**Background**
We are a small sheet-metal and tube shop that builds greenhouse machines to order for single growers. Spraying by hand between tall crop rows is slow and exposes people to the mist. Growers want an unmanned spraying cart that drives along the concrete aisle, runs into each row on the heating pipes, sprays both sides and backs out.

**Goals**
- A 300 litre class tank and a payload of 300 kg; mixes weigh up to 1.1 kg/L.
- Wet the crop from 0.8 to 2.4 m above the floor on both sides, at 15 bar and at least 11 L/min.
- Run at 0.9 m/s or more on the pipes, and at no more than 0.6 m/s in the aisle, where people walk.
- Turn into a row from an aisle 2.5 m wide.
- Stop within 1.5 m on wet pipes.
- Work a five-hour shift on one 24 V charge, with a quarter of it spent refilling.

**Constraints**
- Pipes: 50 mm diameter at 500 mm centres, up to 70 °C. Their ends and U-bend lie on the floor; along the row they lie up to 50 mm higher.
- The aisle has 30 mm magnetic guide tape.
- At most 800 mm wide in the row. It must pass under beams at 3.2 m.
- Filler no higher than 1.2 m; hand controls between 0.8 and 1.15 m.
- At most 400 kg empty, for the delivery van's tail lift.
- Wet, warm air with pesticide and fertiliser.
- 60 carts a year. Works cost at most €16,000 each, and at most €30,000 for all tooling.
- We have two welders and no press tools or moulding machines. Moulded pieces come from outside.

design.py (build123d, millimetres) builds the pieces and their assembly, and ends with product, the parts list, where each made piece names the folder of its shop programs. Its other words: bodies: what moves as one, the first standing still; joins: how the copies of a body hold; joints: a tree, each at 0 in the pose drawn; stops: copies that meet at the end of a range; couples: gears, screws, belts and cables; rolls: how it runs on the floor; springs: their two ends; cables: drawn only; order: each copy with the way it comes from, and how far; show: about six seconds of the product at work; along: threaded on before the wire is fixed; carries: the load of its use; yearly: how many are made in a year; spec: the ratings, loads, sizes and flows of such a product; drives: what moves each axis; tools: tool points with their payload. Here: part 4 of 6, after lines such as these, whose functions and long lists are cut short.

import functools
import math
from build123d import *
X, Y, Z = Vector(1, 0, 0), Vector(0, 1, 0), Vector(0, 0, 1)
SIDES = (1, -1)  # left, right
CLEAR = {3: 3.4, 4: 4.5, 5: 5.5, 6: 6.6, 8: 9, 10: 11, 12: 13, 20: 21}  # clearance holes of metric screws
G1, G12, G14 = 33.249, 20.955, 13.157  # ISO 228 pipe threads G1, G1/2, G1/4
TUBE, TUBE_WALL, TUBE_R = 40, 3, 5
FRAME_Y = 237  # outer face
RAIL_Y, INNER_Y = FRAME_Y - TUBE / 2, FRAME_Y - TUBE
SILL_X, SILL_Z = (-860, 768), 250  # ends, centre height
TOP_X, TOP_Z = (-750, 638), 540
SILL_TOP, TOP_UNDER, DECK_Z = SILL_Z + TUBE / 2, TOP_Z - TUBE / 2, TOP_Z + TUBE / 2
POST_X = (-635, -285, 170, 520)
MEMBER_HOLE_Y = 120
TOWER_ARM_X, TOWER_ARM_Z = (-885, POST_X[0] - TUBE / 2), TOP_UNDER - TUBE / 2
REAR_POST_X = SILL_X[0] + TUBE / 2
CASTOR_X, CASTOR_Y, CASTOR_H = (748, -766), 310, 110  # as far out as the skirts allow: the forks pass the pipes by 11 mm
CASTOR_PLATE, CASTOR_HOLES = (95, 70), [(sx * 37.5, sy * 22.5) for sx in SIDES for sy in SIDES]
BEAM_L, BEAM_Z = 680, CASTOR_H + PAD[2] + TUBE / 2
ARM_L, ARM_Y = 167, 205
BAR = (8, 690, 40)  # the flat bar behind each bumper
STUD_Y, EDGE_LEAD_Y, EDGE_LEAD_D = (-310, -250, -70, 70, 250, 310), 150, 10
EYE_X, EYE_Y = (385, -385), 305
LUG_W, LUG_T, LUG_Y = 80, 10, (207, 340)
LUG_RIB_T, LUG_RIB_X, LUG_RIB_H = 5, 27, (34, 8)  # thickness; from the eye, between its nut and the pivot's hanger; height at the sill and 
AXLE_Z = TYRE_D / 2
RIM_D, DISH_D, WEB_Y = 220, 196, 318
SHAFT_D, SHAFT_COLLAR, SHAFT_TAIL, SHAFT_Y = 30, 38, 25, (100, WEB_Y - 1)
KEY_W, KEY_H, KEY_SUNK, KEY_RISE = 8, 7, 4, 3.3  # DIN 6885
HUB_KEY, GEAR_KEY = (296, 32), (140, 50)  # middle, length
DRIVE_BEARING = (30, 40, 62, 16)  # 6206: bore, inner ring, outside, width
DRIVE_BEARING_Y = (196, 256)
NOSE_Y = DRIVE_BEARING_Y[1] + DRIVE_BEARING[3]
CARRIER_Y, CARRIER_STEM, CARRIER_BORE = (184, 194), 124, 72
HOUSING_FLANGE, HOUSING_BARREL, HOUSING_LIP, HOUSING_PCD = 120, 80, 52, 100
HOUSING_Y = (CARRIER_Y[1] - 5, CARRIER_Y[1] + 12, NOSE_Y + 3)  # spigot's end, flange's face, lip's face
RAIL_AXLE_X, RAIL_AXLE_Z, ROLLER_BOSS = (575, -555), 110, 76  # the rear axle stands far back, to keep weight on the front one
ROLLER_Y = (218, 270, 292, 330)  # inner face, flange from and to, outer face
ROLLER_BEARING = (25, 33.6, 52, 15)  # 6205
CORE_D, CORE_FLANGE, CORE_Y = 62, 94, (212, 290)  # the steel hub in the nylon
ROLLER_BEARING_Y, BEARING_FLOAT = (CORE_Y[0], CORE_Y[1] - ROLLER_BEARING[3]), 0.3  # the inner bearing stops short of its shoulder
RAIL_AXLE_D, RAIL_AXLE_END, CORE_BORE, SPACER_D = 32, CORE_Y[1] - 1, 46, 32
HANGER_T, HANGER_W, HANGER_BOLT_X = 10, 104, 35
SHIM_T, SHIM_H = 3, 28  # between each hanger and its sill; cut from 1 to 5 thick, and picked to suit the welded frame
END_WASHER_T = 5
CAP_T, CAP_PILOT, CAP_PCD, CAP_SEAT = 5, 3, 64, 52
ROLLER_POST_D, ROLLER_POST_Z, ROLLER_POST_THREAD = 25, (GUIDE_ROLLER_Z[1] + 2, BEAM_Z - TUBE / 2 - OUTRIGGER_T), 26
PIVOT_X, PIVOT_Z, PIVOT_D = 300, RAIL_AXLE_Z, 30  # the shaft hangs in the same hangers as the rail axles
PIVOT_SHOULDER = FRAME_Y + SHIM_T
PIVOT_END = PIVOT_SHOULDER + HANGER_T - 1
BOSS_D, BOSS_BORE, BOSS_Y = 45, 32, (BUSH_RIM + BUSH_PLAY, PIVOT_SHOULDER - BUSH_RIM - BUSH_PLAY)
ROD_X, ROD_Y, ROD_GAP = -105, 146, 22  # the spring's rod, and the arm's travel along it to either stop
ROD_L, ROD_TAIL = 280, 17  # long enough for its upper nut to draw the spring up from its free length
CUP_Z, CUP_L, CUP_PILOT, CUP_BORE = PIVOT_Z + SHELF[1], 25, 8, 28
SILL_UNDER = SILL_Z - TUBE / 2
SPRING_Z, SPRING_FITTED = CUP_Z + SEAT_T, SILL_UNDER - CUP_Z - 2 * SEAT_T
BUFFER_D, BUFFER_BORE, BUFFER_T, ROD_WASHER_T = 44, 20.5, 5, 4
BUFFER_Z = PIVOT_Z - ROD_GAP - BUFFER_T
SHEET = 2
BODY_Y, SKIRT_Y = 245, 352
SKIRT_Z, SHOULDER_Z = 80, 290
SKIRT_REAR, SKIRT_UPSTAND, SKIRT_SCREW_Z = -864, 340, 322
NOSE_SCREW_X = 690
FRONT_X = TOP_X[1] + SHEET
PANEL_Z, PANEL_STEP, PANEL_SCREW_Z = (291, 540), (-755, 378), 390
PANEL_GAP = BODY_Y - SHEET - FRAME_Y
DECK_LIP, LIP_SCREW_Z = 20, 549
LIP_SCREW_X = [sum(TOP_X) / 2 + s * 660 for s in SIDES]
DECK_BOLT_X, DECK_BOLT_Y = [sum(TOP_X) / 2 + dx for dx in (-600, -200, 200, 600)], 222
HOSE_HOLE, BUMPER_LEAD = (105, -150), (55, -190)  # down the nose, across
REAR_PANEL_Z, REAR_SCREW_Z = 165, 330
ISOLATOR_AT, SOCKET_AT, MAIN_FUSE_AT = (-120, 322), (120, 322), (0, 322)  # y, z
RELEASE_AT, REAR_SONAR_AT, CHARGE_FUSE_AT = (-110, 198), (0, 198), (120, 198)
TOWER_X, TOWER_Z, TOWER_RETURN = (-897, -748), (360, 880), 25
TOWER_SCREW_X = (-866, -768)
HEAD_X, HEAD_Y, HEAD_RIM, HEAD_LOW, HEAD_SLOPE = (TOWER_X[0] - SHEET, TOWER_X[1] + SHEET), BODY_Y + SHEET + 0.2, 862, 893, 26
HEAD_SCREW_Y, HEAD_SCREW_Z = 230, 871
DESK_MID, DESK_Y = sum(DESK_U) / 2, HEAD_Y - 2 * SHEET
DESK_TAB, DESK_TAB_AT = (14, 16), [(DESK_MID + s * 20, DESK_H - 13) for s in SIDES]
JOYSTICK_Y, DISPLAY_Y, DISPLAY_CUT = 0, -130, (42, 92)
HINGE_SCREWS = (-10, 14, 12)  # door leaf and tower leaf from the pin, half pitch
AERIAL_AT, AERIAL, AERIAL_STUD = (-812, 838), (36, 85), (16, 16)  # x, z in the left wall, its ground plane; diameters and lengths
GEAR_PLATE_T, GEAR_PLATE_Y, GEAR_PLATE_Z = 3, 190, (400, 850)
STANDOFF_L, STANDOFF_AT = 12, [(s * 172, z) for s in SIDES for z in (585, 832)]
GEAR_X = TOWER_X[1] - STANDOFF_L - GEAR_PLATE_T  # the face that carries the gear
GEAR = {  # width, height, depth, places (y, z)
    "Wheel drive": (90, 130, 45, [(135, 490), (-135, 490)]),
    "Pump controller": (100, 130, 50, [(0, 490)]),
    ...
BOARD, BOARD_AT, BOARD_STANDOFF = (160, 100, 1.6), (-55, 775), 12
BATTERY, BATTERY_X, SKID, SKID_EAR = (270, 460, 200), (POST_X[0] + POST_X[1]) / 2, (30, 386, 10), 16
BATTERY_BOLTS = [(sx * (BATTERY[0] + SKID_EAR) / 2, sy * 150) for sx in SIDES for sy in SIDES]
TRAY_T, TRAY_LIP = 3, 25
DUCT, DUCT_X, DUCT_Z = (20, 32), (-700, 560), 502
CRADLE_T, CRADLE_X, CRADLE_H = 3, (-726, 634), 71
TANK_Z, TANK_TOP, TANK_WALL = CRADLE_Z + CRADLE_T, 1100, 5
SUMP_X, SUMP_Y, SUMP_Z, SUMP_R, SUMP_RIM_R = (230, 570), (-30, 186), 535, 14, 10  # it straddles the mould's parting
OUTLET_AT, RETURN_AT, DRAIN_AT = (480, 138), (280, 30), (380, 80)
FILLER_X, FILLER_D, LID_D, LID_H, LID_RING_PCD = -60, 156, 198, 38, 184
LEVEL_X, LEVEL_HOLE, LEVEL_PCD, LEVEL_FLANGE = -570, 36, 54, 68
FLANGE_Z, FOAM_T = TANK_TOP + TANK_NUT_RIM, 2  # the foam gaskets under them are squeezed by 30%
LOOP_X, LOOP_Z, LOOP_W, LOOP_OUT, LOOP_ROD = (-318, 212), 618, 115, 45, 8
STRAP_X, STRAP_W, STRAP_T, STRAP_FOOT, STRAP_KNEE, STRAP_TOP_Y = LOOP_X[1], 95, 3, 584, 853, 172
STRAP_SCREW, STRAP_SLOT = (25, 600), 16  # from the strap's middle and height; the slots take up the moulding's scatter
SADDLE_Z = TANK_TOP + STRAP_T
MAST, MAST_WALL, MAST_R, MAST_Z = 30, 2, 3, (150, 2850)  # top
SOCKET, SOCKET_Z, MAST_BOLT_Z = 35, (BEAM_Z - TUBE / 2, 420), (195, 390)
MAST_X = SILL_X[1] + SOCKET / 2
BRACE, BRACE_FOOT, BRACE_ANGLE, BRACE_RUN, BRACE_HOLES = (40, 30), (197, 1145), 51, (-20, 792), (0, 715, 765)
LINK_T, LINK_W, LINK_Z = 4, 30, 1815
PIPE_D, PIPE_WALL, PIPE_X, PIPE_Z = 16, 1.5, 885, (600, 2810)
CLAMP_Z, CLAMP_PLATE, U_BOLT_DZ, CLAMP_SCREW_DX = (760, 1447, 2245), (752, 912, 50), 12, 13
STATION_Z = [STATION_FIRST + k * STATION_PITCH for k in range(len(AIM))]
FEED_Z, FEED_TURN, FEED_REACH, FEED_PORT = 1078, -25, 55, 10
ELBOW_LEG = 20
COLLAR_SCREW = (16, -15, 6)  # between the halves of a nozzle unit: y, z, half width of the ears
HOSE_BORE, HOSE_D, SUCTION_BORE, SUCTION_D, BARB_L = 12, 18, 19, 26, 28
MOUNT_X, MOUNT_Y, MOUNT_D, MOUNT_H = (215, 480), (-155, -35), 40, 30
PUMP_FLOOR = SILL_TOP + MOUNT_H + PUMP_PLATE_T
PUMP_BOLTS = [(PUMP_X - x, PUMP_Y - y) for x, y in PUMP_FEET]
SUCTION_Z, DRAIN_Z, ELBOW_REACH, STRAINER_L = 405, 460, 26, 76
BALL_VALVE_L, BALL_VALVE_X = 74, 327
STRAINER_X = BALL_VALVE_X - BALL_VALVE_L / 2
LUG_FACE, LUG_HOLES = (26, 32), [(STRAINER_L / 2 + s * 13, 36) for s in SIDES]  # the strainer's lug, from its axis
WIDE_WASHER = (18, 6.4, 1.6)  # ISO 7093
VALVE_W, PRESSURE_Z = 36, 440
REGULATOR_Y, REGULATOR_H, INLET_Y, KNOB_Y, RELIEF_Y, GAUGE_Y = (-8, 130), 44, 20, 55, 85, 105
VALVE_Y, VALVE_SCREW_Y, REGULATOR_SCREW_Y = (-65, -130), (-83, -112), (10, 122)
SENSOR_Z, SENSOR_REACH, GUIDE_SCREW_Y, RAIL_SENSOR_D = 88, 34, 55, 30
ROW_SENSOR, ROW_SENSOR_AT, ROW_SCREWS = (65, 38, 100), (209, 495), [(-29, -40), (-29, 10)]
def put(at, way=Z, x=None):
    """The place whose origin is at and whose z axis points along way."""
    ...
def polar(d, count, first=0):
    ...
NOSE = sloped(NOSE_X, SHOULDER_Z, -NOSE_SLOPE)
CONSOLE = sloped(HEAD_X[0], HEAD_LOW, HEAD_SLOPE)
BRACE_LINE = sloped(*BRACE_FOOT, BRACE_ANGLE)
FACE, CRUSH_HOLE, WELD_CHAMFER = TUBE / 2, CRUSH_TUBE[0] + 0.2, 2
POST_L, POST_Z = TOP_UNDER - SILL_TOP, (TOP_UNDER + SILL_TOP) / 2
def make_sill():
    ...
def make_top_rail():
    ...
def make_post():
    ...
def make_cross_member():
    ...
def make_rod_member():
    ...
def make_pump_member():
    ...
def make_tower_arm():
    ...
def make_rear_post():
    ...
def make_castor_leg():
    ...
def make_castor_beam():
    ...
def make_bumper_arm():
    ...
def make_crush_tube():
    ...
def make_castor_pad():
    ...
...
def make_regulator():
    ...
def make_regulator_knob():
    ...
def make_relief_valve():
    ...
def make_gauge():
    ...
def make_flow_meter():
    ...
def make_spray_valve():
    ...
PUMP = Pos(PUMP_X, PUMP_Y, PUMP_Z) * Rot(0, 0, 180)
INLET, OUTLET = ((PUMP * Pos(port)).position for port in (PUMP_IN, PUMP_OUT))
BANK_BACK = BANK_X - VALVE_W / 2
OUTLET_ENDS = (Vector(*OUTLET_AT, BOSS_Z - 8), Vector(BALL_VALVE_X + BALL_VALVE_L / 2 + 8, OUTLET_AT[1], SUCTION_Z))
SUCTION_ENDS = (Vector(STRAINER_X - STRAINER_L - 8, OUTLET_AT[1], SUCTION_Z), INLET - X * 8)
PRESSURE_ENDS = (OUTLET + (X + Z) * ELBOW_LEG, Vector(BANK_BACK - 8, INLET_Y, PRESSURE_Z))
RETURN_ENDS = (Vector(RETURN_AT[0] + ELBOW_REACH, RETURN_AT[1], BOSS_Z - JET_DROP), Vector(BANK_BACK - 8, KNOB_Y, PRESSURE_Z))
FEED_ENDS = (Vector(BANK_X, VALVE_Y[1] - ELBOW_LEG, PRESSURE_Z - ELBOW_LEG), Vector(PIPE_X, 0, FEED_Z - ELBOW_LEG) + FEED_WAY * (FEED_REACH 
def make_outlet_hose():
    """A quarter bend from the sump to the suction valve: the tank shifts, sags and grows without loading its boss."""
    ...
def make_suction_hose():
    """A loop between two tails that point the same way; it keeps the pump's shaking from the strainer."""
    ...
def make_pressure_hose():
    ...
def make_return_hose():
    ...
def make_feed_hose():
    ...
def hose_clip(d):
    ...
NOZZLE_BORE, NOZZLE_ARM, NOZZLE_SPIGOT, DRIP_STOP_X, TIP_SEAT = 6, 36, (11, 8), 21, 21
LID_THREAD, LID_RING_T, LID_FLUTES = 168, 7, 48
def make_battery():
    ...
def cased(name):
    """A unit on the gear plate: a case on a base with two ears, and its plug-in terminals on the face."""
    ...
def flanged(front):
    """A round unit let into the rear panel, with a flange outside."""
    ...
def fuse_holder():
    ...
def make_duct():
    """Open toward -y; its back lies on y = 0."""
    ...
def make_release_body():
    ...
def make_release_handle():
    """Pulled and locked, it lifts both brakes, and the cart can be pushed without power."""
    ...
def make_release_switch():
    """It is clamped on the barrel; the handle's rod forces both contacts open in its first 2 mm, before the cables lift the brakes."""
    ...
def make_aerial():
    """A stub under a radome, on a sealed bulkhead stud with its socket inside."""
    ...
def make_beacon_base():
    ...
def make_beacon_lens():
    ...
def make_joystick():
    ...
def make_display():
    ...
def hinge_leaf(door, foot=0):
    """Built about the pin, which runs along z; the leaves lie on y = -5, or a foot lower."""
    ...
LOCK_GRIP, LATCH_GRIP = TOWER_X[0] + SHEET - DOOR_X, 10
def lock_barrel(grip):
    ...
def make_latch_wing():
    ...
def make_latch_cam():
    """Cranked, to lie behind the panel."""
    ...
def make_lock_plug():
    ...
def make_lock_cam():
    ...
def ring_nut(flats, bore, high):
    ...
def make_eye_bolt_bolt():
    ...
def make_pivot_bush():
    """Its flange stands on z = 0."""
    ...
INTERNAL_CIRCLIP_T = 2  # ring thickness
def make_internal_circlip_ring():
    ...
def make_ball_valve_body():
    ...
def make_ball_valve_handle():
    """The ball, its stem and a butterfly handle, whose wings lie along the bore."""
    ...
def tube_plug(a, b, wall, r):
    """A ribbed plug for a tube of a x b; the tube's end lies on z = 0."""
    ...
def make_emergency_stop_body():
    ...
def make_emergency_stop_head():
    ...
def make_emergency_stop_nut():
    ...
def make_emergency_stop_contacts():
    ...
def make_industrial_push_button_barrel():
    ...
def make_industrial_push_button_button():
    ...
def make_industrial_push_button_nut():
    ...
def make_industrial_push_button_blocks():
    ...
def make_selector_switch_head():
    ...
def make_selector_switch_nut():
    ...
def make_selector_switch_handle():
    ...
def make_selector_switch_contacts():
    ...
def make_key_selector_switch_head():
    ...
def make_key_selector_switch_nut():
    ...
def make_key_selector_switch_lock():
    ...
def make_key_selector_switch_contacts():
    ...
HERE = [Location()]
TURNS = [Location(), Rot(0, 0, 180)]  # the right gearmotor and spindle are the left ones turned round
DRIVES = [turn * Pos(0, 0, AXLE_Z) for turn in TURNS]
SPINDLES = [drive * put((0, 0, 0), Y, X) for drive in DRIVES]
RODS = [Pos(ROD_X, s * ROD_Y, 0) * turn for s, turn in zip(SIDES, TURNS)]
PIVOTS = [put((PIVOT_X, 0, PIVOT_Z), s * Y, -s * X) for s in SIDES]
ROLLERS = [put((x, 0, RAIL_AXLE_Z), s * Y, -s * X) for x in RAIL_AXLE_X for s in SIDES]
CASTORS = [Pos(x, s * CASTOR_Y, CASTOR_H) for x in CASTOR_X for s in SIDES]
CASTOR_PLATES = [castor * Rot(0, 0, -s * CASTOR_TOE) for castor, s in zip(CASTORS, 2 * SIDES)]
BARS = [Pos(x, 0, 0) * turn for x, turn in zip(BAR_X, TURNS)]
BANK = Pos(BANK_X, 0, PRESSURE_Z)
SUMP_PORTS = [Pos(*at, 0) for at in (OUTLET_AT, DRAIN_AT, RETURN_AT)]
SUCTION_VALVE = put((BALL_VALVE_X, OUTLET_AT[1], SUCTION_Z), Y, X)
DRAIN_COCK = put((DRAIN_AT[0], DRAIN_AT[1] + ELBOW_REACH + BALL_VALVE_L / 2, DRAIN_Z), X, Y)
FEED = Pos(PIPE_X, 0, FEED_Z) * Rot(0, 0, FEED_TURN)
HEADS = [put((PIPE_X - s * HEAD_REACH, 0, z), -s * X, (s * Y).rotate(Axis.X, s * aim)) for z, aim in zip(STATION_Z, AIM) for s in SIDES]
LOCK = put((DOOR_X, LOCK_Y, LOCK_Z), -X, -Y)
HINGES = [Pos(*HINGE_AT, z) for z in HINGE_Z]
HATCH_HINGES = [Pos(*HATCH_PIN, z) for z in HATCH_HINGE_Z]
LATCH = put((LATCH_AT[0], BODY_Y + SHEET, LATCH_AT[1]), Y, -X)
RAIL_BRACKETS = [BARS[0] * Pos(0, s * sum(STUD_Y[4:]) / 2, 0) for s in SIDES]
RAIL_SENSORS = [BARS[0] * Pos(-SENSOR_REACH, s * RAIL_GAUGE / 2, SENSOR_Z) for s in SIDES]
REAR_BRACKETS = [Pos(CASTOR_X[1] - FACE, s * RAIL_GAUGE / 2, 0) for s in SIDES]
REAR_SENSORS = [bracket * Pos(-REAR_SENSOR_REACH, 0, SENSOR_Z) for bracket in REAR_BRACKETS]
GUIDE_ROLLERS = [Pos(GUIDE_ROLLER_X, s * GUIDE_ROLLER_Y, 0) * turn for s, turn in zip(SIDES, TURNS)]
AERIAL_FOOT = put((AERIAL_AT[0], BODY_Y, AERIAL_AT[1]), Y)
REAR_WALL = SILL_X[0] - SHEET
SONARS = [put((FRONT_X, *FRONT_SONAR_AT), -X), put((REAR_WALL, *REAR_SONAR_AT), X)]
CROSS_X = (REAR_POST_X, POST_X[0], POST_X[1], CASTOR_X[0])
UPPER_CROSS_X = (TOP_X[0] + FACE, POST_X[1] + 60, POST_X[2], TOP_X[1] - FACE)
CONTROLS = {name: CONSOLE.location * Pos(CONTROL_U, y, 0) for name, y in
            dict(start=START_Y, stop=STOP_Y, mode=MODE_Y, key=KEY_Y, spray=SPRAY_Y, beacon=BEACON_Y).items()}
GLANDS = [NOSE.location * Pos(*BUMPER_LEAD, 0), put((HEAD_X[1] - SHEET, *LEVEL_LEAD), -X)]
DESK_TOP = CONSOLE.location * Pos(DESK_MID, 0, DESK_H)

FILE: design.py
def on_gear(y, z, up=0):
    return put((GEAR_X - up, y, z), -X, -Y)


def on_rear(at, dy=0, out=0):
    return put((REAR_WALL - out, at[0] + dy, at[1]), -X, Y)


def each(bases, *moves):
    return [base * move for base in bases for move in moves]


def up(z):
    return Pos(0, 0, z)


def down(z, x=0, y=0):
    """A place at height z that faces the floor."""
    return Pos(x, y, z) * Rot(180, 0, 0)


HANGER_HOLES = [Pos(s * HANGER_BOLT_X, SILL_Z - RAIL_AXLE_Z, 0) for s in SIDES]
SIDE_PANELS = [Pos(0, s * (BODY_Y - SHEET / 2), 0) for s in SIDES]
NOZZLES = [Pos(PIPE_X, 0, z) * turn for z in STATION_Z for turn in TURNS[::-1]]

AT = {
    # frame
    "Sill": [Pos(0, s * RAIL_Y, SILL_Z) for s in SIDES],
    "Top rail": [Pos(sum(TOP_X) / 2, s * RAIL_Y, TOP_Z) * turn for s, turn in zip(SIDES, TURNS)],
    "Post": [put((x, s * RAIL_Y, POST_Z), s * Y, Z) for s in SIDES for x in POST_X],
    "Cross member": [put((x, 0, SILL_Z), way, Y) for x, way in zip(CROSS_X, (-X, Z, Z, -Z))] + [put((x, 0, TOP_Z), way, Y) for x, way in zip(UPPER_CROSS_X, (-Z, -Z, -Z, X))],
    "Rod member": [put((ROD_X, 0, SILL_Z), Z, Y)],
    "Pump member": [put((x, 0, SILL_Z), Z, Y) for x in MOUNT_X],
    "Tower arm": [put((0, s * RAIL_Y, TOWER_ARM_Z), s * Z, X) for s in SIDES],
    "Rear post": [put((REAR_POST_X, s * RAIL_Y, SILL_TOP), -X, Z) for s in SIDES],
    "Tower floor": HERE,
    "Strainer bracket": HERE,
    "Castor leg": [put((x, s * RAIL_Y, BEAM_Z + FACE), X, Z) for x in CASTOR_X for s in SIDES],
    "Castor beam": [put((x, 0, BEAM_Z), Z, Y) for x in CASTOR_X],
    "Castor pad": CASTOR_PLATES,
    "Bumper arm": each(BARS, *[Pos(-ARM_L, s * ARM_Y, BEAM_Z) for s in SIDES]),
    "Bumper bar": each(BARS, up(BEAM_Z)),
    "Outrigger": each(GUIDE_ROLLERS, up(ROLLER_POST_Z[1])),
    "Roller post": each(GUIDE_ROLLERS, up(ROLLER_POST_Z[0])),
    "Rear rail bracket": REAR_BRACKETS,
    "Lifting lug": each(TURNS, *[Pos(x, EYE_Y, SILL_TOP) for x in EYE_X]),
    "Lug rib": each(TURNS, *[Pos(x + s * LUG_RIB_X, EYE_Y, SILL_TOP) for x in EYE_X for s in SIDES]),
    "Mast socket": [Pos(MAST_X, 0, 0)],
    "Crush tube": each(each(ROLLERS + PIVOTS, up(INNER_Y)), *HANGER_HOLES) + each(RODS, up(SILL_UNDER)),

    "Frame plug": [put((x, s * RAIL_Y, z), way) for x, z, way in ((SILL_X[1], SILL_Z, X), (TOWER_ARM_X[0], TOWER_ARM_Z, -X)) for s in SIDES]
                  + [put((x, s * BEAM_L / 2, BEAM_Z), s * Y) for x in CASTOR_X for s in SIDES],
    "Lifting eye": each(TURNS, *[Pos(x, EYE_Y, SILL_TOP + LUG_T) * Rot(0, 0, 90) for x in EYE_X]),
    "Eye nut": each(TURNS, *[down(SILL_TOP, x, EYE_Y) for x in EYE_X]),
    # castors and rail wheels
    "Castor plate": CASTOR_PLATES,
    "Castor fork": CASTORS,
    "Castor wheel": each(CASTORS, Pos(*CASTOR_AXLE)),
    "Castor screw": each(CASTOR_PLATES, *[down(-4, x, y) for x, y in CASTOR_HOLES]),
    "Guide roller stud": GUIDE_ROLLERS,
    "Guide roller": GUIDE_ROLLERS,
    "Rail axle": ROLLERS[::2],
    "Axle hanger": each(ROLLERS, up(HANGER_Y)) + each(PIVOTS, up(PIVOT_SHOULDER)),
    "Hanger shim": each(each(ROLLERS, up(INNER_Y - SHIM_T)) + each(PIVOTS, up(FRAME_Y)), Pos(0, SILL_Z - RAIL_AXLE_Z, 0)),
    "Hanger bolt": each(each(ROLLERS, up(FRAME_Y)) + each(PIVOTS, up(PIVOT_SHOULDER + HANGER_T)), *HANGER_HOLES),
    "Hanger nut": each(each(ROLLERS, *HANGER_HOLES), down(HANGER_Y)) + each(each(PIVOTS, *HANGER_HOLES), down(INNER_Y)),
    "Axle spacer": each(ROLLERS, up(HANGER_Y + HANGER_T)),
    "Bearing spacer": each(ROLLERS, up(ROLLER_BEARING_Y[0] + ROLLER_BEARING[3])),
    "Rail bearing inner ring": each(ROLLERS, *map(up, ROLLER_BEARING_Y)),
    "Rail bearing outer ring": each(ROLLERS, *map(up, ROLLER_BEARING_Y)),
    "Rail wheel": ROLLERS,
    "Rail hub": ROLLERS,
    "Rail hub screw": each(ROLLERS, *[down(CORE_Y[0], x, y) for x, y in CORE_HOLES]),
    "Axle washer": each(ROLLERS, up(RAIL_AXLE_END + 1)) + each(PIVOTS, up(PIVOT_END + 1)),
    "Axle bolt": each(ROLLERS, up(RAIL_AXLE_END + 1 + END_WASHER_T)) + each(PIVOTS, up(PIVOT_END + 1 + END_WASHER_T)),
    "Hub cap": each(ROLLERS, up(ROLLER_Y[3])),
    "Hub cap screw": each(ROLLERS, *[Pos(x, y, ROLLER_Y[3] + CAP_T) for x, y in CAP_HOLES]),
    # swing arms and drives
    "Carrier plate": [Pos(0, y, AXLE_Z) for y in (0, -sum(CARRIER_Y))],
    "Spring shelf": each(RODS, up(PIVOT_Z)),
    "Pivot boss": PIVOTS,
    "Pivot bush": each(PIVOTS, down(BOSS_Y[0]), up(BOSS_Y[1])),
    "Pivot shaft": PIVOTS[:1],
    "Spring cup": each(RODS, up(CUP_Z)),
    "Spring": each(RODS, up(SPRING_Z)),
    "Spring seat": each(RODS, down(SILL_UNDER)),
    "Spring sleeve": each(RODS, up(BUFFER_Z)),
    "Rebound buffer": each(RODS, up(BUFFER_Z)),
    "Rod washer": each(RODS, down(BUFFER_Z)),
    "Spring rod": each(RODS, down(BUFFER_Z - ROD_WASHER_T - ROD_TAIL)),
    "Rod nut": each(RODS, down(BUFFER_Z - ROD_WASHER_T), up(SILL_TOP)),
    **{name: DRIVES for name in ("Gearbox case", "Gearbox output", "Motor stator", "Motor rotor", "Motor brake", "Motor encoder")},
    **{name: SPINDLES for name in ("Bearing housing", "Drive shaft", "Wheel hub", "Tyre", "Rail ring", "Rail tread")},
    "Drive bearing inner ring": each(SPINDLES, *map(up, DRIVE_BEARING_Y)),
    "Drive bearing outer ring": each(SPINDLES, *map(up, DRIVE_BEARING_Y)),
    "Housing sleeve": each(SPINDLES, up(COLLAR_Y[0])),
    "Hub spacer": each(SPINDLES, up(NOSE_Y)),
    "Circlip": each(SPINDLES, up(DRIVE_BEARING_Y[0] - INTERNAL_CIRCLIP_T)),
    "Housing screw": each(SPINDLES, *[Pos(x, y, HOUSING_Y[1]) for x, y in polar(HOUSING_PCD, 4, 45)]),
    "Gear key": each(SPINDLES, put((SHAFT_TAIL / 2 - KEY_SUNK, 0, GEAR_KEY[0]), X, Z)),
    "Hub key": each(SPINDLES, put((SHAFT_D / 2 - KEY_SUNK, 0, HUB_KEY[0]), X, Z)),
    "Ring screw": each(SPINDLES, *[Pos(x, y, WEB_Y) for x, y in RING_HOLES]),
    "Hub washer": each(SPINDLES, up(WEB_Y)),
    "Hub bolt": each(SPINDLES, up(WEB_Y + END_WASHER_T)),
    # battery and ducts
    "Battery tray": [Pos(BATTERY_X, 0, SILL_TOP)],
    "Tray screw": [Pos(x, s * MEMBER_HOLE_Y, SILL_TOP + TRAY_T) for x in POST_X[:2] for s in SIDES],
    "Battery": [Pos(BATTERY_X, 0, SILL_TOP + TRAY_T)],
    "Battery bolt": [Pos(BATTERY_X + x, y, SILL_TOP + TRAY_T + SKID[2]) for x, y in BATTERY_BOLTS],
    "Wiring duct": [Pos(sum(DUCT_X) / 2, s * INNER_Y, DUCT_Z) * turn for s, turn in zip(SIDES, TURNS)],
    "Duct screw": [put((x, s * (INNER_Y - 1.5), DUCT_Z), -s * Y) for s in SIDES for x in POST_X],
    # pump and plumbing
    "Rubber mount": [Pos(x, y, SILL_TOP) for x in MOUNT_X for y in MOUNT_Y],
    "Mount bolt": [down(SILL_TOP - TUBE_WALL, x, y) for x in MOUNT_X for y in MOUNT_Y],
    "Pump plate": [up(SILL_TOP + MOUNT_H)],
    "Pump plate screw": [Pos(x, y, PUMP_FLOOR) for x in MOUNT_X for y in MOUNT_Y],
    **{name: [PUMP] for name in ("Pump motor", "Pump rotor", "Pump coupling", "Pump crank", "Pump body")},
    "Pump screw": [Pos(x, y, PUMP_FLOOR + 8) for x, y in PUMP_BOLTS],
    "Regulator": [BANK],
    "Regulator knob": [BANK * put((VALVE_W / 2, KNOB_Y, 0), X)],
    "Relief valve": [BANK * Pos(0, RELIEF_Y, REGULATOR_H / 2)],
    "Pressure gauge": [BANK * put((VALVE_W / 2, GAUGE_Y, 0), X)],
    "Flow meter": [BANK * Pos(0, REGULATOR_Y[0], 0)],
    "Spray valve": [BANK],
    "Valve screw": [put((FRONT_X, y, PRESSURE_Z), X) for y in VALVE_SCREW_Y + REGULATOR_SCREW_Y],
    "Hose elbow": [BANK * put((0, VALVE_Y[1], 0), Y, -Z), FEED * put((FEED_REACH, 0, 0), -X, -Z), put(OUTLET, -Z, X)],
    "Pressure barb": [put((BANK_BACK, INLET_Y, PRESSURE_Z), -X, Z)],
    "Return barb": [put((BANK_BACK, KNOB_Y, PRESSURE_Z), -X, Z)],
    "Suction barb": [put(end + X * 8, -X) for end in SUCTION_ENDS],
    "Tank boss": each(SUMP_PORTS, up(SUMP_Z)),
    "Outlet barb": [SUMP_PORTS[0] * down(BOSS_Z), SUCTION_VALVE * put((BALL_VALVE_L / 2, 0, 0), X, Z)],
    "Drain elbow": [SUMP_PORTS[1] * up(BOSS_Z) * Rot(0, 0, 90)],
    "Stirring jet": [SUMP_PORTS[2] * up(BOSS_Z)],
    "Ball valve body": [SUCTION_VALVE, DRAIN_COCK],
    "Ball valve handle": [SUCTION_VALVE, DRAIN_COCK * Rot(0, 0, -90)],  # open, shut
    "Drain barb": [DRAIN_COCK * put((BALL_VALVE_L / 2, 0, 0), X)],
    "Strainer": [Pos(STRAINER_X, OUTLET_AT[1], SUCTION_Z) * Rot(0, 0, 180)],
    "Strainer washer": [put((x, OUTLET_AT[1] - LUG_FACE[0], z), Y) for x, y, z in STRAINER_BOLTS],
    "Strainer screw": [put((x, OUTLET_AT[1] - LUG_FACE[0] + WIDE_WASHER[2], z), Y) for x, y, z in STRAINER_BOLTS],
    "Strainer nut": [put((x, y - TRAY_T, z), -Y) for x, y, z in STRAINER_BOLTS],
    **{name: HERE for name in ("Outlet hose", "Suction hose", "Pressure hose", "Return hose", "Feed hose")},
    "Suction clip": [put(p - X * 9, -X, Z) for p in SUCTION_ENDS],
    "Outlet clip": [put(p + way * 9, way, Y) for p, way in zip(OUTLET_ENDS, (-Z, X))],
    "Hose clip": [put(p + way * 9, way, side) for p, way, side in zip(PRESSURE_ENDS + RETURN_ENDS + FEED_ENDS, (X, -X, X, -X, -Z, -Z), (Z, Z, -Z, Z, -Y, -Y))],
    # covers
    **{name: HERE for name in ("Left skirt", "Right skirt", "Front panel", "Rear panel", "Deck", "Tower", "Console head", "Door", "Door seal", "Tank", "Cradle")},
    "Skirt screw": [put((x, s * (FRAME_Y + SHEET), SKIRT_SCREW_Z), s * Y) for s in SIDES for x in POST_X],
    "Left side panel": SIDE_PANELS[:1],
    "Side panel": SIDE_PANELS[1:],
    "Hatch": HERE,
    "Hatch panel leaf": HATCH_HINGES,
    "Hatch leaf": HATCH_HINGES,
    "Hatch screw": [hinge * put((x, -3, s * HINGE_SCREWS[2]), Y) for x in HINGE_SCREWS[:2] for hinge in HATCH_HINGES for s in SIDES],
    **{name: [LATCH] for name in ("Latch barrel", "Latch wing", "Latch cam")},
    "Latch nut": [LATCH * down(-SHEET)],
    "Panel spacer": [put((x, s * FRAME_Y, PANEL_SCREW_Z), s * Y) for s in SIDES for x in POST_X],
    "Panel screw": [put((x, s * BODY_Y, PANEL_SCREW_Z), s * Y) for s in SIDES for x in POST_X],
    "Tower spacer": [put((x, s * FRAME_Y, TOWER_ARM_Z), s * Y) for s in SIDES for x in TOWER_SCREW_X],
    "Tower screw": [put((x, s * BODY_Y, TOWER_ARM_Z), s * Y) for s in SIDES for x in TOWER_SCREW_X],
    "Rear panel screw": [put((REAR_WALL, s * y, z), -X) for s in SIDES for y, z in ((MEMBER_HOLE_Y, SILL_Z), (RAIL_Y, REAR_SCREW_Z))],
    "Front panel screw": [put((FRONT_X, s * MEMBER_HOLE_Y, TOP_Z), X) for s in SIDES],
    "Nose spacer": [Pos(NOSE_SCREW_X, s * RAIL_Y, SILL_TOP) for s in SIDES],
    "Nose screw": [Pos(NOSE_SCREW_X, s * RAIL_Y, SHOULDER_Z) for s in SIDES],
    "Hose grommet": [NOSE.location * Pos(*HOSE_HOLE, 0)],
    "Cable gland": GLANDS,
    "Gland nut": each(GLANDS, down(-SHEET)),
    "Deck screw": [Pos(x, s * DECK_BOLT_Y, TANK_Z) for x in DECK_BOLT_X for s in SIDES],
    "Lip spacer": [put((x, s * FRAME_Y, LIP_SCREW_Z), s * Y) for s in SIDES for x in LIP_SCREW_X],
    "Lip screw": [put((x, s * BODY_Y, LIP_SCREW_Z), s * Y) for s in SIDES for x in LIP_SCREW_X],
    # tower and console
    "Desk": [CONSOLE.location],
    "Console cheek": [Pos(0, s * (HEAD_Y - SHEET / 2), 0) for s in SIDES],
    "Desk end": [CONSOLE.location * Pos(0, s * (DESK_Y - SHEET / 2), 0) for s in SIDES],
    "Desk tab": [CONSOLE.location * put((u, s * DESK_Y, w), s * Y, X) for s in SIDES for u, w in DESK_TAB_AT],
    "Floor sealant": [Pos(0, s * (FRAME_Y + PANEL_GAP / 2), 0) for s in SIDES],
    "Cable entry": HERE,
    "Head screw": [put((x, s * HEAD_SCREW_Y, HEAD_SCREW_Z), way) for x, way in zip(HEAD_X, (-X, X)) for s in SIDES],
    "Hinge tower leaf": HINGES,
    "Hinge door leaf": HINGES,
    "Hinge screw": [hinge * put((x, -3, s * HINGE_SCREWS[2]), Y) for x in HINGE_SCREWS[:2] for hinge in HINGES for s in SIDES],
    **{name: [LOCK] for name in ("Lock barrel", "Lock plug", "Lock cam")},
    "Lock nut": [LOCK * down(-SHEET)],
    **{f"Stop button {part}": [CONTROLS["stop"]] for part in ("body", "head", "nut", "contacts")},
    **{f"Start button {part}": [CONTROLS["start"]] for part in ("barrel", "cap", "nut", "contacts")},
    **{f"Selector {part}": [CONTROLS["mode"], CONTROLS["spray"]] for part in ("head", "handle", "nut", "contacts")},
    **{f"Key switch {part}": [CONTROLS["key"]] for part in ("head", "lock", "nut", "contacts")},
    "Beacon base": [CONTROLS["beacon"]],
    "Beacon lens": [CONTROLS["beacon"]],
    "Joystick": [DESK_TOP * Pos(0, JOYSTICK_Y, 0)],
    "Beacon nut": [CONTROLS["beacon"] * down(-SHEET)],
    "Ring nut": [DESK_TOP * down(-SHEET, 0, JOYSTICK_Y)],
    "Display": [DESK_TOP * Pos(0, DISPLAY_Y, 0)],
    "Gear plate": [Pos(GEAR_X, 0, 0)],
    "Plate standoff": [put((TOWER_X[1], y, z), -X) for y, z in STANDOFF_AT],
    "Gear plate screw": [on_gear(y, z) for y, z in STANDOFF_AT],
    **{name: [on_gear(y, z) for y, z in sizes[3]] for name, sizes in GEAR.items()},
    "Gear screw": [on_gear(y, z, 2) for y, z in GEAR_SCREWS],
    "Board standoff": [on_gear(y, z, -GEAR_PLATE_T) for y, z in BOARD_POSTS],
    "Control board": [on_gear(*BOARD_AT, BOARD_STANDOFF - GEAR_PLATE_T)],
    "Board screw": [on_gear(y, z, BOARD_STANDOFF - GEAR_PLATE_T + BOARD[2]) for y, z in BOARD_POSTS],
    "Isolator": [on_rear(ISOLATOR_AT)],
    "Charging socket": [on_rear(SOCKET_AT)],
    "Socket screw": [on_rear(at, s * 33, 4) for at in (ISOLATOR_AT, SOCKET_AT) for s in SIDES],
    "Main fuse": [put((SILL_X[0], *MAIN_FUSE_AT), X, Y)],
    "Charge fuse": [put((SILL_X[0], *CHARGE_FUSE_AT), X, Y)],
    "Fuse screw": [on_rear(at, s * 50) for at in (MAIN_FUSE_AT, CHARGE_FUSE_AT) for s in SIDES],
    "Brake release body": [on_rear(RELEASE_AT)],
    "Brake release handle": [on_rear(RELEASE_AT)],
    "Brake release nut": [on_rear(RELEASE_AT) * down(-SHEET)],
    "Brake release switch": [on_rear(RELEASE_AT) * Rot(0, 0, 90)],
    "Aerial": [AERIAL_FOOT],
    "Aerial nut": [AERIAL_FOOT * down(-SHEET)],
    # bumpers and sensors
    "Front bumper": [BARS[0] * Pos(BAR[0], 0, BEAM_Z)],
    "Rear contact edge": [BARS[1] * Pos(BAR[0], 0, BEAM_Z)],
    "Bumper nut": [bar * put((-SHEET if k == 0 or y in STUD_Y[2:4] else 0, y, BEAM_Z), -X) for k, bar in enumerate(BARS) for y in STUD_Y],
    "Guide bracket": BARS,
    "Guide sensor": each(BARS, Pos(-SENSOR_REACH, 0, SENSOR_Z)),
    "Guide sensor screw": each(BARS, *[Pos(-SENSOR_REACH, s * GUIDE_SCREW_Y, SENSOR_Z + SHEET) for s in SIDES]),
    "Rail bracket": RAIL_BRACKETS,
    "Rail sensor": RAIL_SENSORS + REAR_SENSORS,
    "Sensor nut": each(RAIL_SENSORS, up(SHEET), down(0)) + each(REAR_SENSORS, up(TRAY_T), down(0)),
    "Distance sensor": SONARS,
    "Distance sensor nut": each(SONARS, up(SHEET), down(0)),
    "Left row sensor": [Pos(FRONT_X, *ROW_SENSOR_AT)],
    "Right row sensor": [Pos(FRONT_X, -ROW_SENSOR_AT[0], ROW_SENSOR_AT[1])],
    "Row sensor screw": [put((FRONT_X + 3, s * (ROW_SENSOR_AT[0] + y), ROW_SENSOR_AT[1] + z), X) for s in SIDES for y, z in ROW_SCREWS],
    # tank
    "Loop": [Pos(x, s * BODY_Y, LOOP_Z) * turn for s, turn in zip(SIDES, TURNS) for x in LOOP_X],
    "Strap": [Pos(STRAP_X, 0, 0)],
    "Strap screw": [put((STRAP_X + sx * STRAP_SCREW[0], s * (BODY_Y + STRAP_T), STRAP_SCREW[1]), s * Y) for s in SIDES for sx in SIDES],
    "Strap nut": [put((STRAP_X + sx * STRAP_SCREW[0], s * (BODY_Y - CRADLE_T), STRAP_SCREW[1]), -s * Y) for s in SIDES for sx in SIDES],
    "Saddle": [Pos(STRAP_X, 0, SADDLE_Z)],
    "Brace lug": [Pos(BRACE_FOOT[0], s * (BRACE[1] + LINK_T) / 2, BRACE_FOOT[1]) for s in SIDES],
    "Tank nut": [Pos(x, y, TANK_TOP) for x, y in LID_SCREWS + LEVEL_SCREWS],
    "Filler gasket": [Pos(FILLER_X, 0, TANK_TOP)],
    "Level gasket": [Pos(LEVEL_X, 0, TANK_TOP)],
    **{name: [Pos(FILLER_X, 0, FLANGE_Z)] for name in ("Lid ring", "Lid", "Filler basket")},
    "Level sensor": [Pos(LEVEL_X, 0, FLANGE_Z)],
    "Lid ring screw": [Pos(x, y, FLANGE_Z + LID_RING_T) for x, y in LID_SCREWS],
    "Level sensor screw": [Pos(x, y, FLANGE_Z + 4) for x, y in LEVEL_SCREWS],
    # mast and boom
    "Mast": [Pos(MAST_X, 0, 0)],
    "Mast plug": [Pos(MAST_X, 0, MAST_Z[1])],
    "Mast bolt": [put((MAST_X + SOCKET / 2, 0, z), X) for z in MAST_BOLT_Z],
    "Mast nut": [put((MAST_X - SOCKET / 2, 0, z), -X) for z in MAST_BOLT_Z],
    "Bolt sleeve": [put((x, -MAST / 2, z), Y) for x, z in (BRACE_FOOT, *LINK_HOLES)] + [put((MAST_X - MAST / 2, 0, z), X) for z in MAST_BOLT_Z],
    "Brace": [BRACE_LINE.location],
    "Brace plug": [BRACE_LINE.location * put((x, 0, 0), way, Z) for x, way in zip(BRACE_RUN, (-X, X))],
    "Brace link": [Pos(MAST_X, s * (MAST + LINK_T) / 2, LINK_Z) for s in SIDES],
    "Brace bolt": [put((x, -MAST / 2 - LINK_T, z), -Y) for x, z in (BRACE_FOOT, *LINK_HOLES)],
    "Brace nut": [put((x, MAST / 2 + LINK_T, z), Y) for x, z in (BRACE_FOOT, *LINK_HOLES)],
    "Pipe plate": [Pos(MAST_X, 0, z) for z in CLAMP_Z],
    "U-bolt": [Pos(MAST_X, 0, z + s * U_BOLT_DZ) for z in CLAMP_Z for s in SIDES],
    "U-bolt nut": [put((MAST_X + sx * (MAST / 2 + 3), MAST / 2 + LINK_T, z + s * U_BOLT_DZ), Y) for z in CLAMP_Z for s in SIDES for sx in SIDES],
    "Pipe clamp": [Pos(PIPE_X, 0, z) * turn for turn in TURNS for z in CLAMP_Z],
    "Clamp screw": [put((PIPE_X + s * CLAMP_SCREW_DX, -MAST / 2, z), -Y) for z in CLAMP_Z for s in SIDES],
    "Spray pipe": [Pos(PIPE_X, 0, 0)],
    "Pipe cap": [down(PIPE_Z[0], PIPE_X), Pos(PIPE_X, 0, PIPE_Z[1])],
    "Feed saddle": [FEED],
    "Nozzle body": NOZZLES,
    "Nozzle screw": each(NOZZLES, put((COLLAR_SCREW[2], -COLLAR_SCREW[0], COLLAR_SCREW[1]), X)),
    "Nozzle head": HEADS,
    "Nozzle tip": each(HEADS, put((TIP_SEAT, 0, 0), X)),
}

# ---- The nuts behind those screws
POSTS = [f"Post-{k + 1}" for k in range(len(AT["Post"]))]
RIVETED = {  # screw: what it clamps on the tube, and the tube of each copy
    "Skirt screw": (SHEET, POSTS), "Panel screw": (BODY_Y - FRAME_Y, POSTS), "Duct screw": (1.5, POSTS),
    "Tower screw": (BODY_Y - FRAME_Y, ["Tower arm-1"] * 2 + ["Tower arm-2"] * 2),
    "Rear panel screw": (SHEET, ["Cross member-1", "Rear post-1", "Cross member-1", "Rear post-2"]),
    "Front panel screw": (SHEET, ["Cross member-8"] * 2), "Nose screw": (SHOULDER_Z - SILL_TOP, ["Sill-1", "Sill-2"]),
    "Deck screw": (TANK_Z - DECK_Z, ["Top rail-1", "Top rail-2"] * len(DECK_BOLT_X)),
    "Tray screw": (TRAY_T, ["Cross member-2"] * 2 + ["Cross member-3"] * 2),
    "Lip screw": (BODY_Y - FRAME_Y, ["Top rail-1"] * 2 + ["Top rail-2"] * 2),
}
AT |= {
    "Rivet nut": [at * up(-grip) for screw, (grip, tubes) in RIVETED.items() for at in AT[screw]],
    "Battery nut": each(AT["Battery bolt"], down(-SKID[2] - TRAY_T)),
    "Head nut": each(AT["Head screw"], down(-2 * SHEET)),
    "Hinge nut": each(AT["Hinge screw"], down(-2 - SHEET)),
    "Hatch nut": each(AT["Hatch screw"][:4], down(-2 - SHEET)) + each(AT["Hatch screw"][4:], down(-2 - 2 * SHEET)),
    "Gear nut": each(AT["Gear screw"], down(-2 - GEAR_PLATE_T)),
    "Socket nut": each(AT["Socket screw"] + AT["Fuse screw"], down(-4 - SHEET)),
    "Row sensor nut": each(AT["Row sensor screw"], down(-3 - SHEET)),
    "Clamp nut": each(AT["Clamp screw"], down(-MAST - LINK_T)),
}

FASTENERS = {  # stainless; every thread that has no nylon-insert nut is set with medium threadlocker
    "Eye nut": "ISO4032 M20", "Castor screw": "ISO7380 M8x12", "Hanger bolt": "ISO4017 M12x80", "Hanger nut": "ISO10511 M12",
    "Axle bolt": "ISO4017 M10x25", "Hub cap screw": "ISO7380 M5x16", "Spring rod": f"ROD M12x{ROD_L}", "Rod nut": "ISO10511 M12",
    "Housing screw": "ISO4762 M8x35", "Ring screw": "ISO4762 M8x50", "Hub bolt": "ISO4017 M10x25", "Tray screw": "ISO7380 M6x16",
    "Battery bolt": "ISO4762 M6x20", "Battery nut": "CLINCH M6", "Duct screw": "ISO7380 M6x16", "Mount bolt": "ISO4762 M8x12",
    "Pump plate screw": "ISO7380 M8x16", "Pump screw": "ISO4762 M8x16", "Valve screw": "ISO7380 M5x10", "Strainer screw": "ISO4762 M6x16",
    "Skirt screw": "ISO7380 M6x16", "Panel screw": "ISO7380 M6x25", "Tower screw": "ISO7380 M6x25", "Rear panel screw": "ISO7380 M6x16",
    "Front panel screw": "ISO7380 M6x16", "Nose screw": "ISO7380 M6x35", "Deck screw": "ISO7380 M6x20", "Head screw": "ISO7380 M4x8",
    "Head nut": "CLINCH M4", "Hinge screw": "ISO7380 M4x8", "Hinge nut": "CLINCH M4", "Plate standoff": "STANDOFF M5x12",
    "Gear plate screw": "ISO4762 M5x10", "Gear screw": "ISO7380 M4x8", "Gear nut": "CLINCH M4", "Board standoff": "STANDOFF M3x12",
    "Board screw": "ISO4762 M3x6", "Socket screw": "ISO7380 M4x12", "Fuse screw": "ISO7380 M4x12", "Socket nut": "ISO10511 M4",
    "Bumper nut": "ISO10511 M6", "Guide sensor screw": "ISO4762 M5x10", "Row sensor screw": "ISO7380 M4x12", "Row sensor nut": "ISO10511 M4",
    "Strap screw": "ISO7380 M6x10", "Strap nut": "CLINCH M6", "Cable gland": "GLAND M12", "Gland nut": "ISO4035 M12x1.5",
    "Lid ring screw": "ISO7380 M5x25", "Level sensor screw": "ISO7380 M5x20", "Mast bolt": "ISO4017 M8x50", "Mast nut": "ISO10511 M8",
    "Brace bolt": "ISO4017 M8x50", "Brace nut": "ISO10511 M8", "U-bolt nut": "ISO10511 M6", "Clamp screw": "ISO4762 M6x45",
    "Clamp nut": "ISO10511 M6", "Nozzle screw": "ISO4762 M4x12", "Strainer nut": "CLINCH M6", "Lip screw": "ISO7380 M6x25",
    "Hatch screw": "ISO7380 M4x10", "Hatch nut": "CLINCH M4", "Rail hub screw": "ISO4762 M6x25",
}


def placed(name, piece=None):
    """Every copy of a piece; a fastener is built from its name."""
    piece = fastener(FASTENERS[name]) if piece is None else piece
    return [at * piece for at in AT[name]]


if __name__ == "__main__":
    assembly = Compound(children=[
        *placed("Sill", make_sill()),  # Sill
        *placed("Top rail", make_top_rail()),  # Top rail
        *placed("Post", make_post()),  # Post
        *placed("Cross member", make_cross_member()),  # Cross member
        *placed("Rod member", make_rod_member()),  # Rod member
        *placed("Pump member", make_pump_member()),  # Pump member
        *placed("Tower arm", make_tower_arm()),  # Tower arm
        *placed("Rear post", make_rear_post()),  # Rear post
        *placed("Tower floor", make_tower_floor()),  # Tower floor
        *placed("Strainer bracket", make_strainer_bracket()),  # Strainer bracket
        *placed("Castor leg", make_castor_leg()),  # Castor leg
        *placed("Castor beam", make_castor_beam()),  # Castor beam
        *placed("Castor pad", make_castor_pad()),  # Castor pad
        *placed("Bumper arm", make_bumper_arm()),  # Bumper arm
        *placed("Bumper bar", make_bumper_bar()),  # Bumper bar
        *placed("Outrigger", make_outrigger()),  # Outrigger
        *placed("Roller post", make_roller_post()),  # Roller post
        *placed("Rear rail bracket", make_rear_rail_bracket()),  # Rear rail bracket
        *placed("Lifting lug", make_lifting_lug()),  # Lifting lug
        *placed("Lug rib", make_lug_rib()),  # Lug rib
        *placed("Mast socket", make_mast_socket()),  # Mast socket
        *placed("Crush tube", make_crush_tube()),  # Crush tube
        *placed("Frame plug", tube_plug(TUBE, TUBE, TUBE_WALL, TUBE_R)),  # Frame plug
        *placed("Lifting eye", make_eye_bolt_bolt()),  # Lifting eye
        *placed("Eye nut"),  # Eye nut
        *placed("Castor plate", make_castor_plate()),  # Castor plate
        *placed("Castor fork", make_castor_fork()),  # Castor fork
        *placed("Castor wheel", make_castor_wheel()),  # Castor wheel
        *placed("Castor screw"),  # Castor screw
        *placed("Guide roller stud", make_guide_roller_stud()),  # Guide roller stud
        *placed("Guide roller", make_guide_roller()),  # Guide roller
        *placed("Rail axle", make_rail_axle()),  # Rail axle
        *placed("Axle hanger", make_axle_hanger()),  # Axle hanger
        *placed("Hanger shim", make_hanger_shim()),  # Hanger shim

        *placed("Hanger bolt"),  # Hanger bolt
        *placed("Hanger nut"),  # Hanger nut
        *placed("Axle spacer", make_axle_spacer()),  # Axle spacer
        *placed("Bearing spacer", make_bearing_spacer()),  # Bearing spacer
        *placed("Rail bearing inner ring", bearing_ring(ROLLER_BEARING, False)),  # Rail bearing inner ring
        *placed("Rail bearing outer ring", bearing_ring(ROLLER_BEARING, True)),  # Rail bearing outer ring
        *placed("Rail wheel", make_rail_wheel()),  # Rail wheel
        *placed("Rail hub", make_rail_hub()),  # Rail hub
        *placed("Rail hub screw"),  # Rail hub screw
        *placed("Axle washer", sleeve(32, 10.5, END_WASHER_T)),  # Axle washer
        *placed("Axle bolt"),  # Axle bolt
        *placed("Hub cap", make_hub_cap()),  # Hub cap
        *placed("Hub cap screw"),  # Hub cap screw
        *placed("Carrier plate", make_carrier_plate()),  # Carrier plate
        *placed("Spring shelf", make_spring_shelf()),  # Spring shelf
        *placed("Pivot boss", make_pivot_boss()),  # Pivot boss
        *placed("Pivot bush", make_pivot_bush()),  # Pivot bush
        *placed("Pivot shaft", make_pivot_shaft()),  # Pivot shaft
        *placed("Spring cup", make_spring_cup()),  # Spring cup
        *placed("Spring sleeve", make_spring_sleeve()),  # Spring sleeve
        *placed("Rod washer", sleeve(BUFFER_D, 13.5, ROD_WASHER_T)),  # Rod washer
        *placed("Spring rod"),  # Spring rod
        *placed("Rod nut"),  # Rod nut
        *placed("Rebound buffer", make_rebound_buffer()),  # Rebound buffer
        *placed("Spring seat", make_spring_seat()),  # Spring seat
        *placed("Spring", make_spring()),  # Spring
        *placed("Gearbox case", make_gearbox_case()),  # Gearbox case
        *placed("Gearbox output", make_gearbox_output()),  # Gearbox output
        *placed("Motor stator", make_motor_stator()),  # Motor stator
        *placed("Motor rotor", make_motor_rotor()),  # Motor rotor
        *placed("Motor brake", make_motor_brake()),  # Motor brake
        *placed("Motor encoder", make_motor_encoder()),  # Motor encoder
        *placed("Bearing housing", make_bearing_housing()),  # Bearing housing
        *placed("Drive shaft", make_drive_shaft()),  # Drive shaft
        *placed("Wheel hub", make_wheel_hub()),  # Wheel hub
        *placed("Hub spacer", make_hub_spacer()),  # Hub spacer
        *placed("Tyre", make_tyre()),  # Tyre
        *placed("Rail ring", make_rail_ring()),  # Rail ring
        *placed("Rail tread", make_rail_tread()),  # Rail tread
        *placed("Drive bearing inner ring", bearing_ring(DRIVE_BEARING, False)),  # Drive bearing inner ring
        *placed("Drive bearing outer ring", bearing_ring(DRIVE_BEARING, True)),  # Drive bearing outer ring
        *placed("Housing sleeve", make_housing_sleeve()),  # Housing sleeve
        *placed("Circlip", make_internal_circlip_ring()),  # Circlip
        *placed("Housing screw"),  # Housing screw
        *placed("Gear key", parallel_key(GEAR_KEY[1])),  # Gear key
        *placed("Hub key", parallel_key(HUB_KEY[1])),  # Hub key
        *placed("Ring screw"),  # Ring screw
        *placed("Hub washer", sleeve(40, 10.5, END_WASHER_T)),  # Hub washer
        *placed("Hub bolt"),  # Hub bolt
        *placed("Battery tray", make_battery_tray()),  # Battery tray
        *placed("Tray screw"),  # Tray screw
        *placed("Battery", make_battery()),  # Battery
        *placed("Battery bolt"),  # Battery bolt
        *placed("Wiring duct", make_duct()),  # Wiring duct
        *placed("Duct screw"),  # Duct screw
        *placed("Rubber mount", make_rubber_mount()),  # Rubber mount
        *placed("Mount bolt"),  # Mount bolt
        *placed("Pump plate", make_pump_plate()),  # Pump plate
        *placed("Pump plate screw"),  # Pump plate screw
        *placed("Pump motor", make_pump_motor()),  # Pump motor
        *placed("Pump rotor", make_pump_rotor()),  # Pump rotor
        *placed("Pump coupling", make_pump_coupling()),  # Pump coupling
        *placed("Pump crank", make_pump_crank()),  # Pump crank
        *placed("Pump body", make_pump_body()),  # Pump body
        *placed("Pump screw"),  # Pump screw
        *placed("Regulator", make_regulator()),  # Regulator
        *placed("Regulator knob", make_regulator_knob()),  # Regulator knob
        *placed("Relief valve", make_relief_valve()),  # Relief valve
        *placed("Pressure gauge", make_gauge()),  # Pressure gauge
        *placed("Flow meter", make_flow_meter()),  # Flow meter
        *placed("Spray valve", make_spray_valve()),  # Spray valve
        *placed("Valve screw"),  # Valve screw
        *placed("Hose elbow", elbow(G12, 24, ELBOW_LEG, ELBOW_LEG, HOSE_BORE, BARB_L)),  # Hose elbow
        *placed("Pressure barb", hose_barb(G12, 26, HOSE_BORE)),  # Pressure barb
        *placed("Return barb", hose_barb(G12, 26, HOSE_BORE)),  # Return barb
        *placed("Suction barb", hose_barb(G1, 38, SUCTION_BORE)),  # Suction barb
        *placed("Tank boss", make_tank_boss()),  # Tank boss
        *placed("Outlet barb", hose_barb(G1, 38, SUCTION_BORE)),  # Outlet barb
        *placed("Drain elbow", make_long_elbow()),  # Drain elbow
        *placed("Stirring jet", make_stirring_jet()),  # Stirring jet
        *placed("Ball valve body", make_ball_valve_body()),  # Ball valve body
        *placed("Ball valve handle", make_ball_valve_handle()),  # Ball valve handle
        *placed("Drain barb", hose_barb(G1, 38, SUCTION_BORE)),  # Drain barb
        *placed("Strainer", make_strainer()),  # Strainer
        *placed("Strainer washer", sleeve(*WIDE_WASHER)),  # Strainer washer
        *placed("Strainer screw"),  # Strainer screw
        *placed("Strainer nut"),  # Strainer nut
        *placed("Outlet hose", make_outlet_hose()),  # Outlet hose
        *placed("Suction hose", make_suction_hose()),  # Suction hose
        *placed("Pressure hose", make_pressure_hose()),  # Pressure hose
        *placed("Return hose", make_return_hose()),  # Return hose
        *placed("Feed hose", make_feed_hose()),  # Feed hose
        *placed("Suction clip", hose_clip(SUCTION_D)),  # Suction clip
        *placed("Outlet clip", hose_clip(SUCTION_D)),  # Outlet clip
        *placed("Hose clip", hose_clip(HOSE_D)),  # Hose clip
        *placed("Left skirt", make_left_skirt()),  # Left skirt
        *placed("Right skirt", make_right_skirt()),  # Right skirt
        *placed("Front panel", make_front_panel()),  # Front panel
        *placed("Rear panel", make_rear_panel()),  # Rear panel
        *placed("Deck", make_deck()),  # Deck
        *placed("Tower", make_tower()),  # Tower
        *placed("Console head", make_console_head()),  # Console head
        *placed("Door", make_door()),  # Door
        *placed("Door seal", make_door_seal()),  # Door seal
        *placed("Tank", make_tank()),  # Tank
        *placed("Cradle", make_cradle()),  # Cradle
        *placed("Skirt screw"),  # Skirt screw
        *placed("Side panel", make_side_panel()),  # Side panel
        *placed("Left side panel", make_left_side_panel()),  # Left side panel
        *placed("Hatch", make_hatch()),  # Hatch
        *placed("Hatch panel leaf", hinge_leaf(False, SHEET)),  # Hatch panel leaf
        *placed("Hatch leaf", hinge_leaf(True)),  # Hatch leaf
        *placed("Hatch screw"),  # Hatch screw
        *placed("Latch barrel", lock_barrel(LATCH_GRIP)),  # Latch barrel
        *placed("Latch wing", make_latch_wing()),  # Latch wing
        *placed("Latch cam", make_latch_cam()),  # Latch cam
        *placed("Latch nut", ring_nut(22, 19, 3)),  # Latch nut
        *placed("Panel spacer", sleeve(14, CLEAR[6], PANEL_GAP)),  # Panel spacer
        *placed("Panel screw"),  # Panel screw
        *placed("Tower spacer", sleeve(14, CLEAR[6], PANEL_GAP)),  # Tower spacer
        *placed("Tower screw"),  # Tower screw
        *placed("Rear panel screw"),  # Rear panel screw
        *placed("Front panel screw"),  # Front panel screw
        *placed("Nose spacer", sleeve(14, CLEAR[6], SHOULDER_Z - SHEET - SILL_TOP)),  # Nose spacer
        *placed("Nose screw"),  # Nose screw
        *placed("Hose grommet", make_hose_grommet()),  # Hose grommet
        *placed("Cable gland"),  # Cable gland
        *placed("Gland nut"),  # Gland nut
        *placed("Deck screw"),  # Deck screw
        *placed("Lip spacer", sleeve(14, CLEAR[6], PANEL_GAP)),  # Lip spacer
        *placed("Lip screw"),  # Lip screw
        *placed("Desk", make_desk()),  # Desk
        *placed("Console cheek", make_console_cheek()),  # Console cheek
        *placed("Desk end", make_desk_end()),  # Desk end
        *placed("Desk tab", make_desk_tab()),  # Desk tab
        *placed("Floor sealant", make_floor_sealant()),  # Floor sealant
        *placed("Cable entry", make_cable_entry()),  # Cable entry
        *placed("Head screw"),  # Head screw
        *placed("Hinge tower leaf", hinge_leaf(False)),  # Hinge tower leaf
        *placed("Hinge door leaf", hinge_leaf(True)),  # Hinge door leaf
        *placed("Hinge screw"),  # Hinge screw
        *placed("Lock barrel", lock_barrel(LOCK_GRIP)),  # Lock barrel
        *placed("Lock plug", make_lock_plug()),  # Lock plug
        *placed("Lock cam", make_lock_cam()),  # Lock cam
        *placed("Lock nut", ring_nut(22, 19, 3)),  # Lock nut
        *placed("Stop button body", make_emergency_stop_body()),  # Stop button body
        *placed("Stop button head", make_emergency_stop_head()),  # Stop button head
        *placed("Stop button nut", make_emergency_stop_nut()),  # Stop button nut
        *placed("Stop button contacts", make_emergency_stop_contacts()),  # Stop button contacts
        *placed("Start button barrel", make_industrial_push_button_barrel()),  # Start button barrel
        *placed("Start button cap", make_industrial_push_button_button()),  # Start button cap
        *placed("Start button nut", make_industrial_push_button_nut()),  # Start button nut
        *placed("Start button contacts", make_industrial_push_button_blocks()),  # Start button contacts
        *placed("Selector head", make_selector_switch_head()),  # Selector head
        *placed("Selector handle", make_selector_switch_handle()),  # Selector handle
        *placed("Selector nut", make_selector_switch_nut()),  # Selector nut
        *placed("Selector contacts", make_selector_switch_contacts()),  # Selector contacts
        *placed("Key switch head", make_key_selector_switch_head()),  # Key switch head
        *placed("Key switch lock", make_key_selector_switch_lock()),  # Key switch lock
        *placed("Key switch nut", make_key_selector_switch_nut()),  # Key switch nut
        *placed("Key switch contacts", make_key_selector_switch_contacts()),  # Key switch contacts
        *placed("Beacon base", make_beacon_base()),  # Beacon base
        *placed("Beacon lens", make_beacon_lens()),  # Beacon lens
        *placed("Joystick", make_joystick()),  # Joystick
        *placed("Beacon nut", ring_nut(28, 22, 6)),  # Beacon nut
        *placed("Ring nut", ring_nut(28, 22, 6)),  # Ring nut
        *placed("Display", make_display()),  # Display
        *placed("Gear plate", make_gear_plate()),  # Gear plate
        *placed("Plate standoff"),  # Plate standoff
        *placed("Gear plate screw"),  # Gear plate screw
        *placed("Wheel drive", cased("Wheel drive")),  # Wheel drive
        *placed("Pump controller", cased("Pump controller")),  # Pump controller
        *placed("Contactor", cased("Contactor")),  # Contactor
        *placed("Fuse block", cased("Fuse block")),  # Fuse block
        *placed("DC converter", cased("DC converter")),  # DC converter
        *placed("Safety relay", cased("Safety relay")),  # Safety relay
        *placed("Radio receiver", cased("Radio receiver")),  # Radio receiver
        *placed("Gear screw"),  # Gear screw
        *placed("Board standoff"),  # Board standoff
        *placed("Control board", make_control_board()),  # Control board
        *placed("Board screw"),  # Board screw
        *placed("Isolator", flanged((16, 56))),  # Isolator
        *placed("Charging socket", flanged((40, 40))),  # Charging socket
        *placed("Socket screw"),  # Socket screw
        *placed("Main fuse", fuse_holder()),  # Main fuse
        *placed("Charge fuse", fuse_holder()),  # Charge fuse
        *placed("Fuse screw"),  # Fuse screw
        *placed("Brake release body", make_release_body()),  # Brake release body
        *placed("Brake release handle", make_release_handle()),  # Brake release handle
        *placed("Brake release nut", ring_nut(28, 22, 6)),  # Brake release nut
        *placed("Brake release switch", make_release_switch()),  # Brake release switch
        *placed("Aerial", make_aerial()),  # Aerial
        *placed("Aerial nut", ring_nut(20, AERIAL_STUD[0], 4)),  # Aerial nut
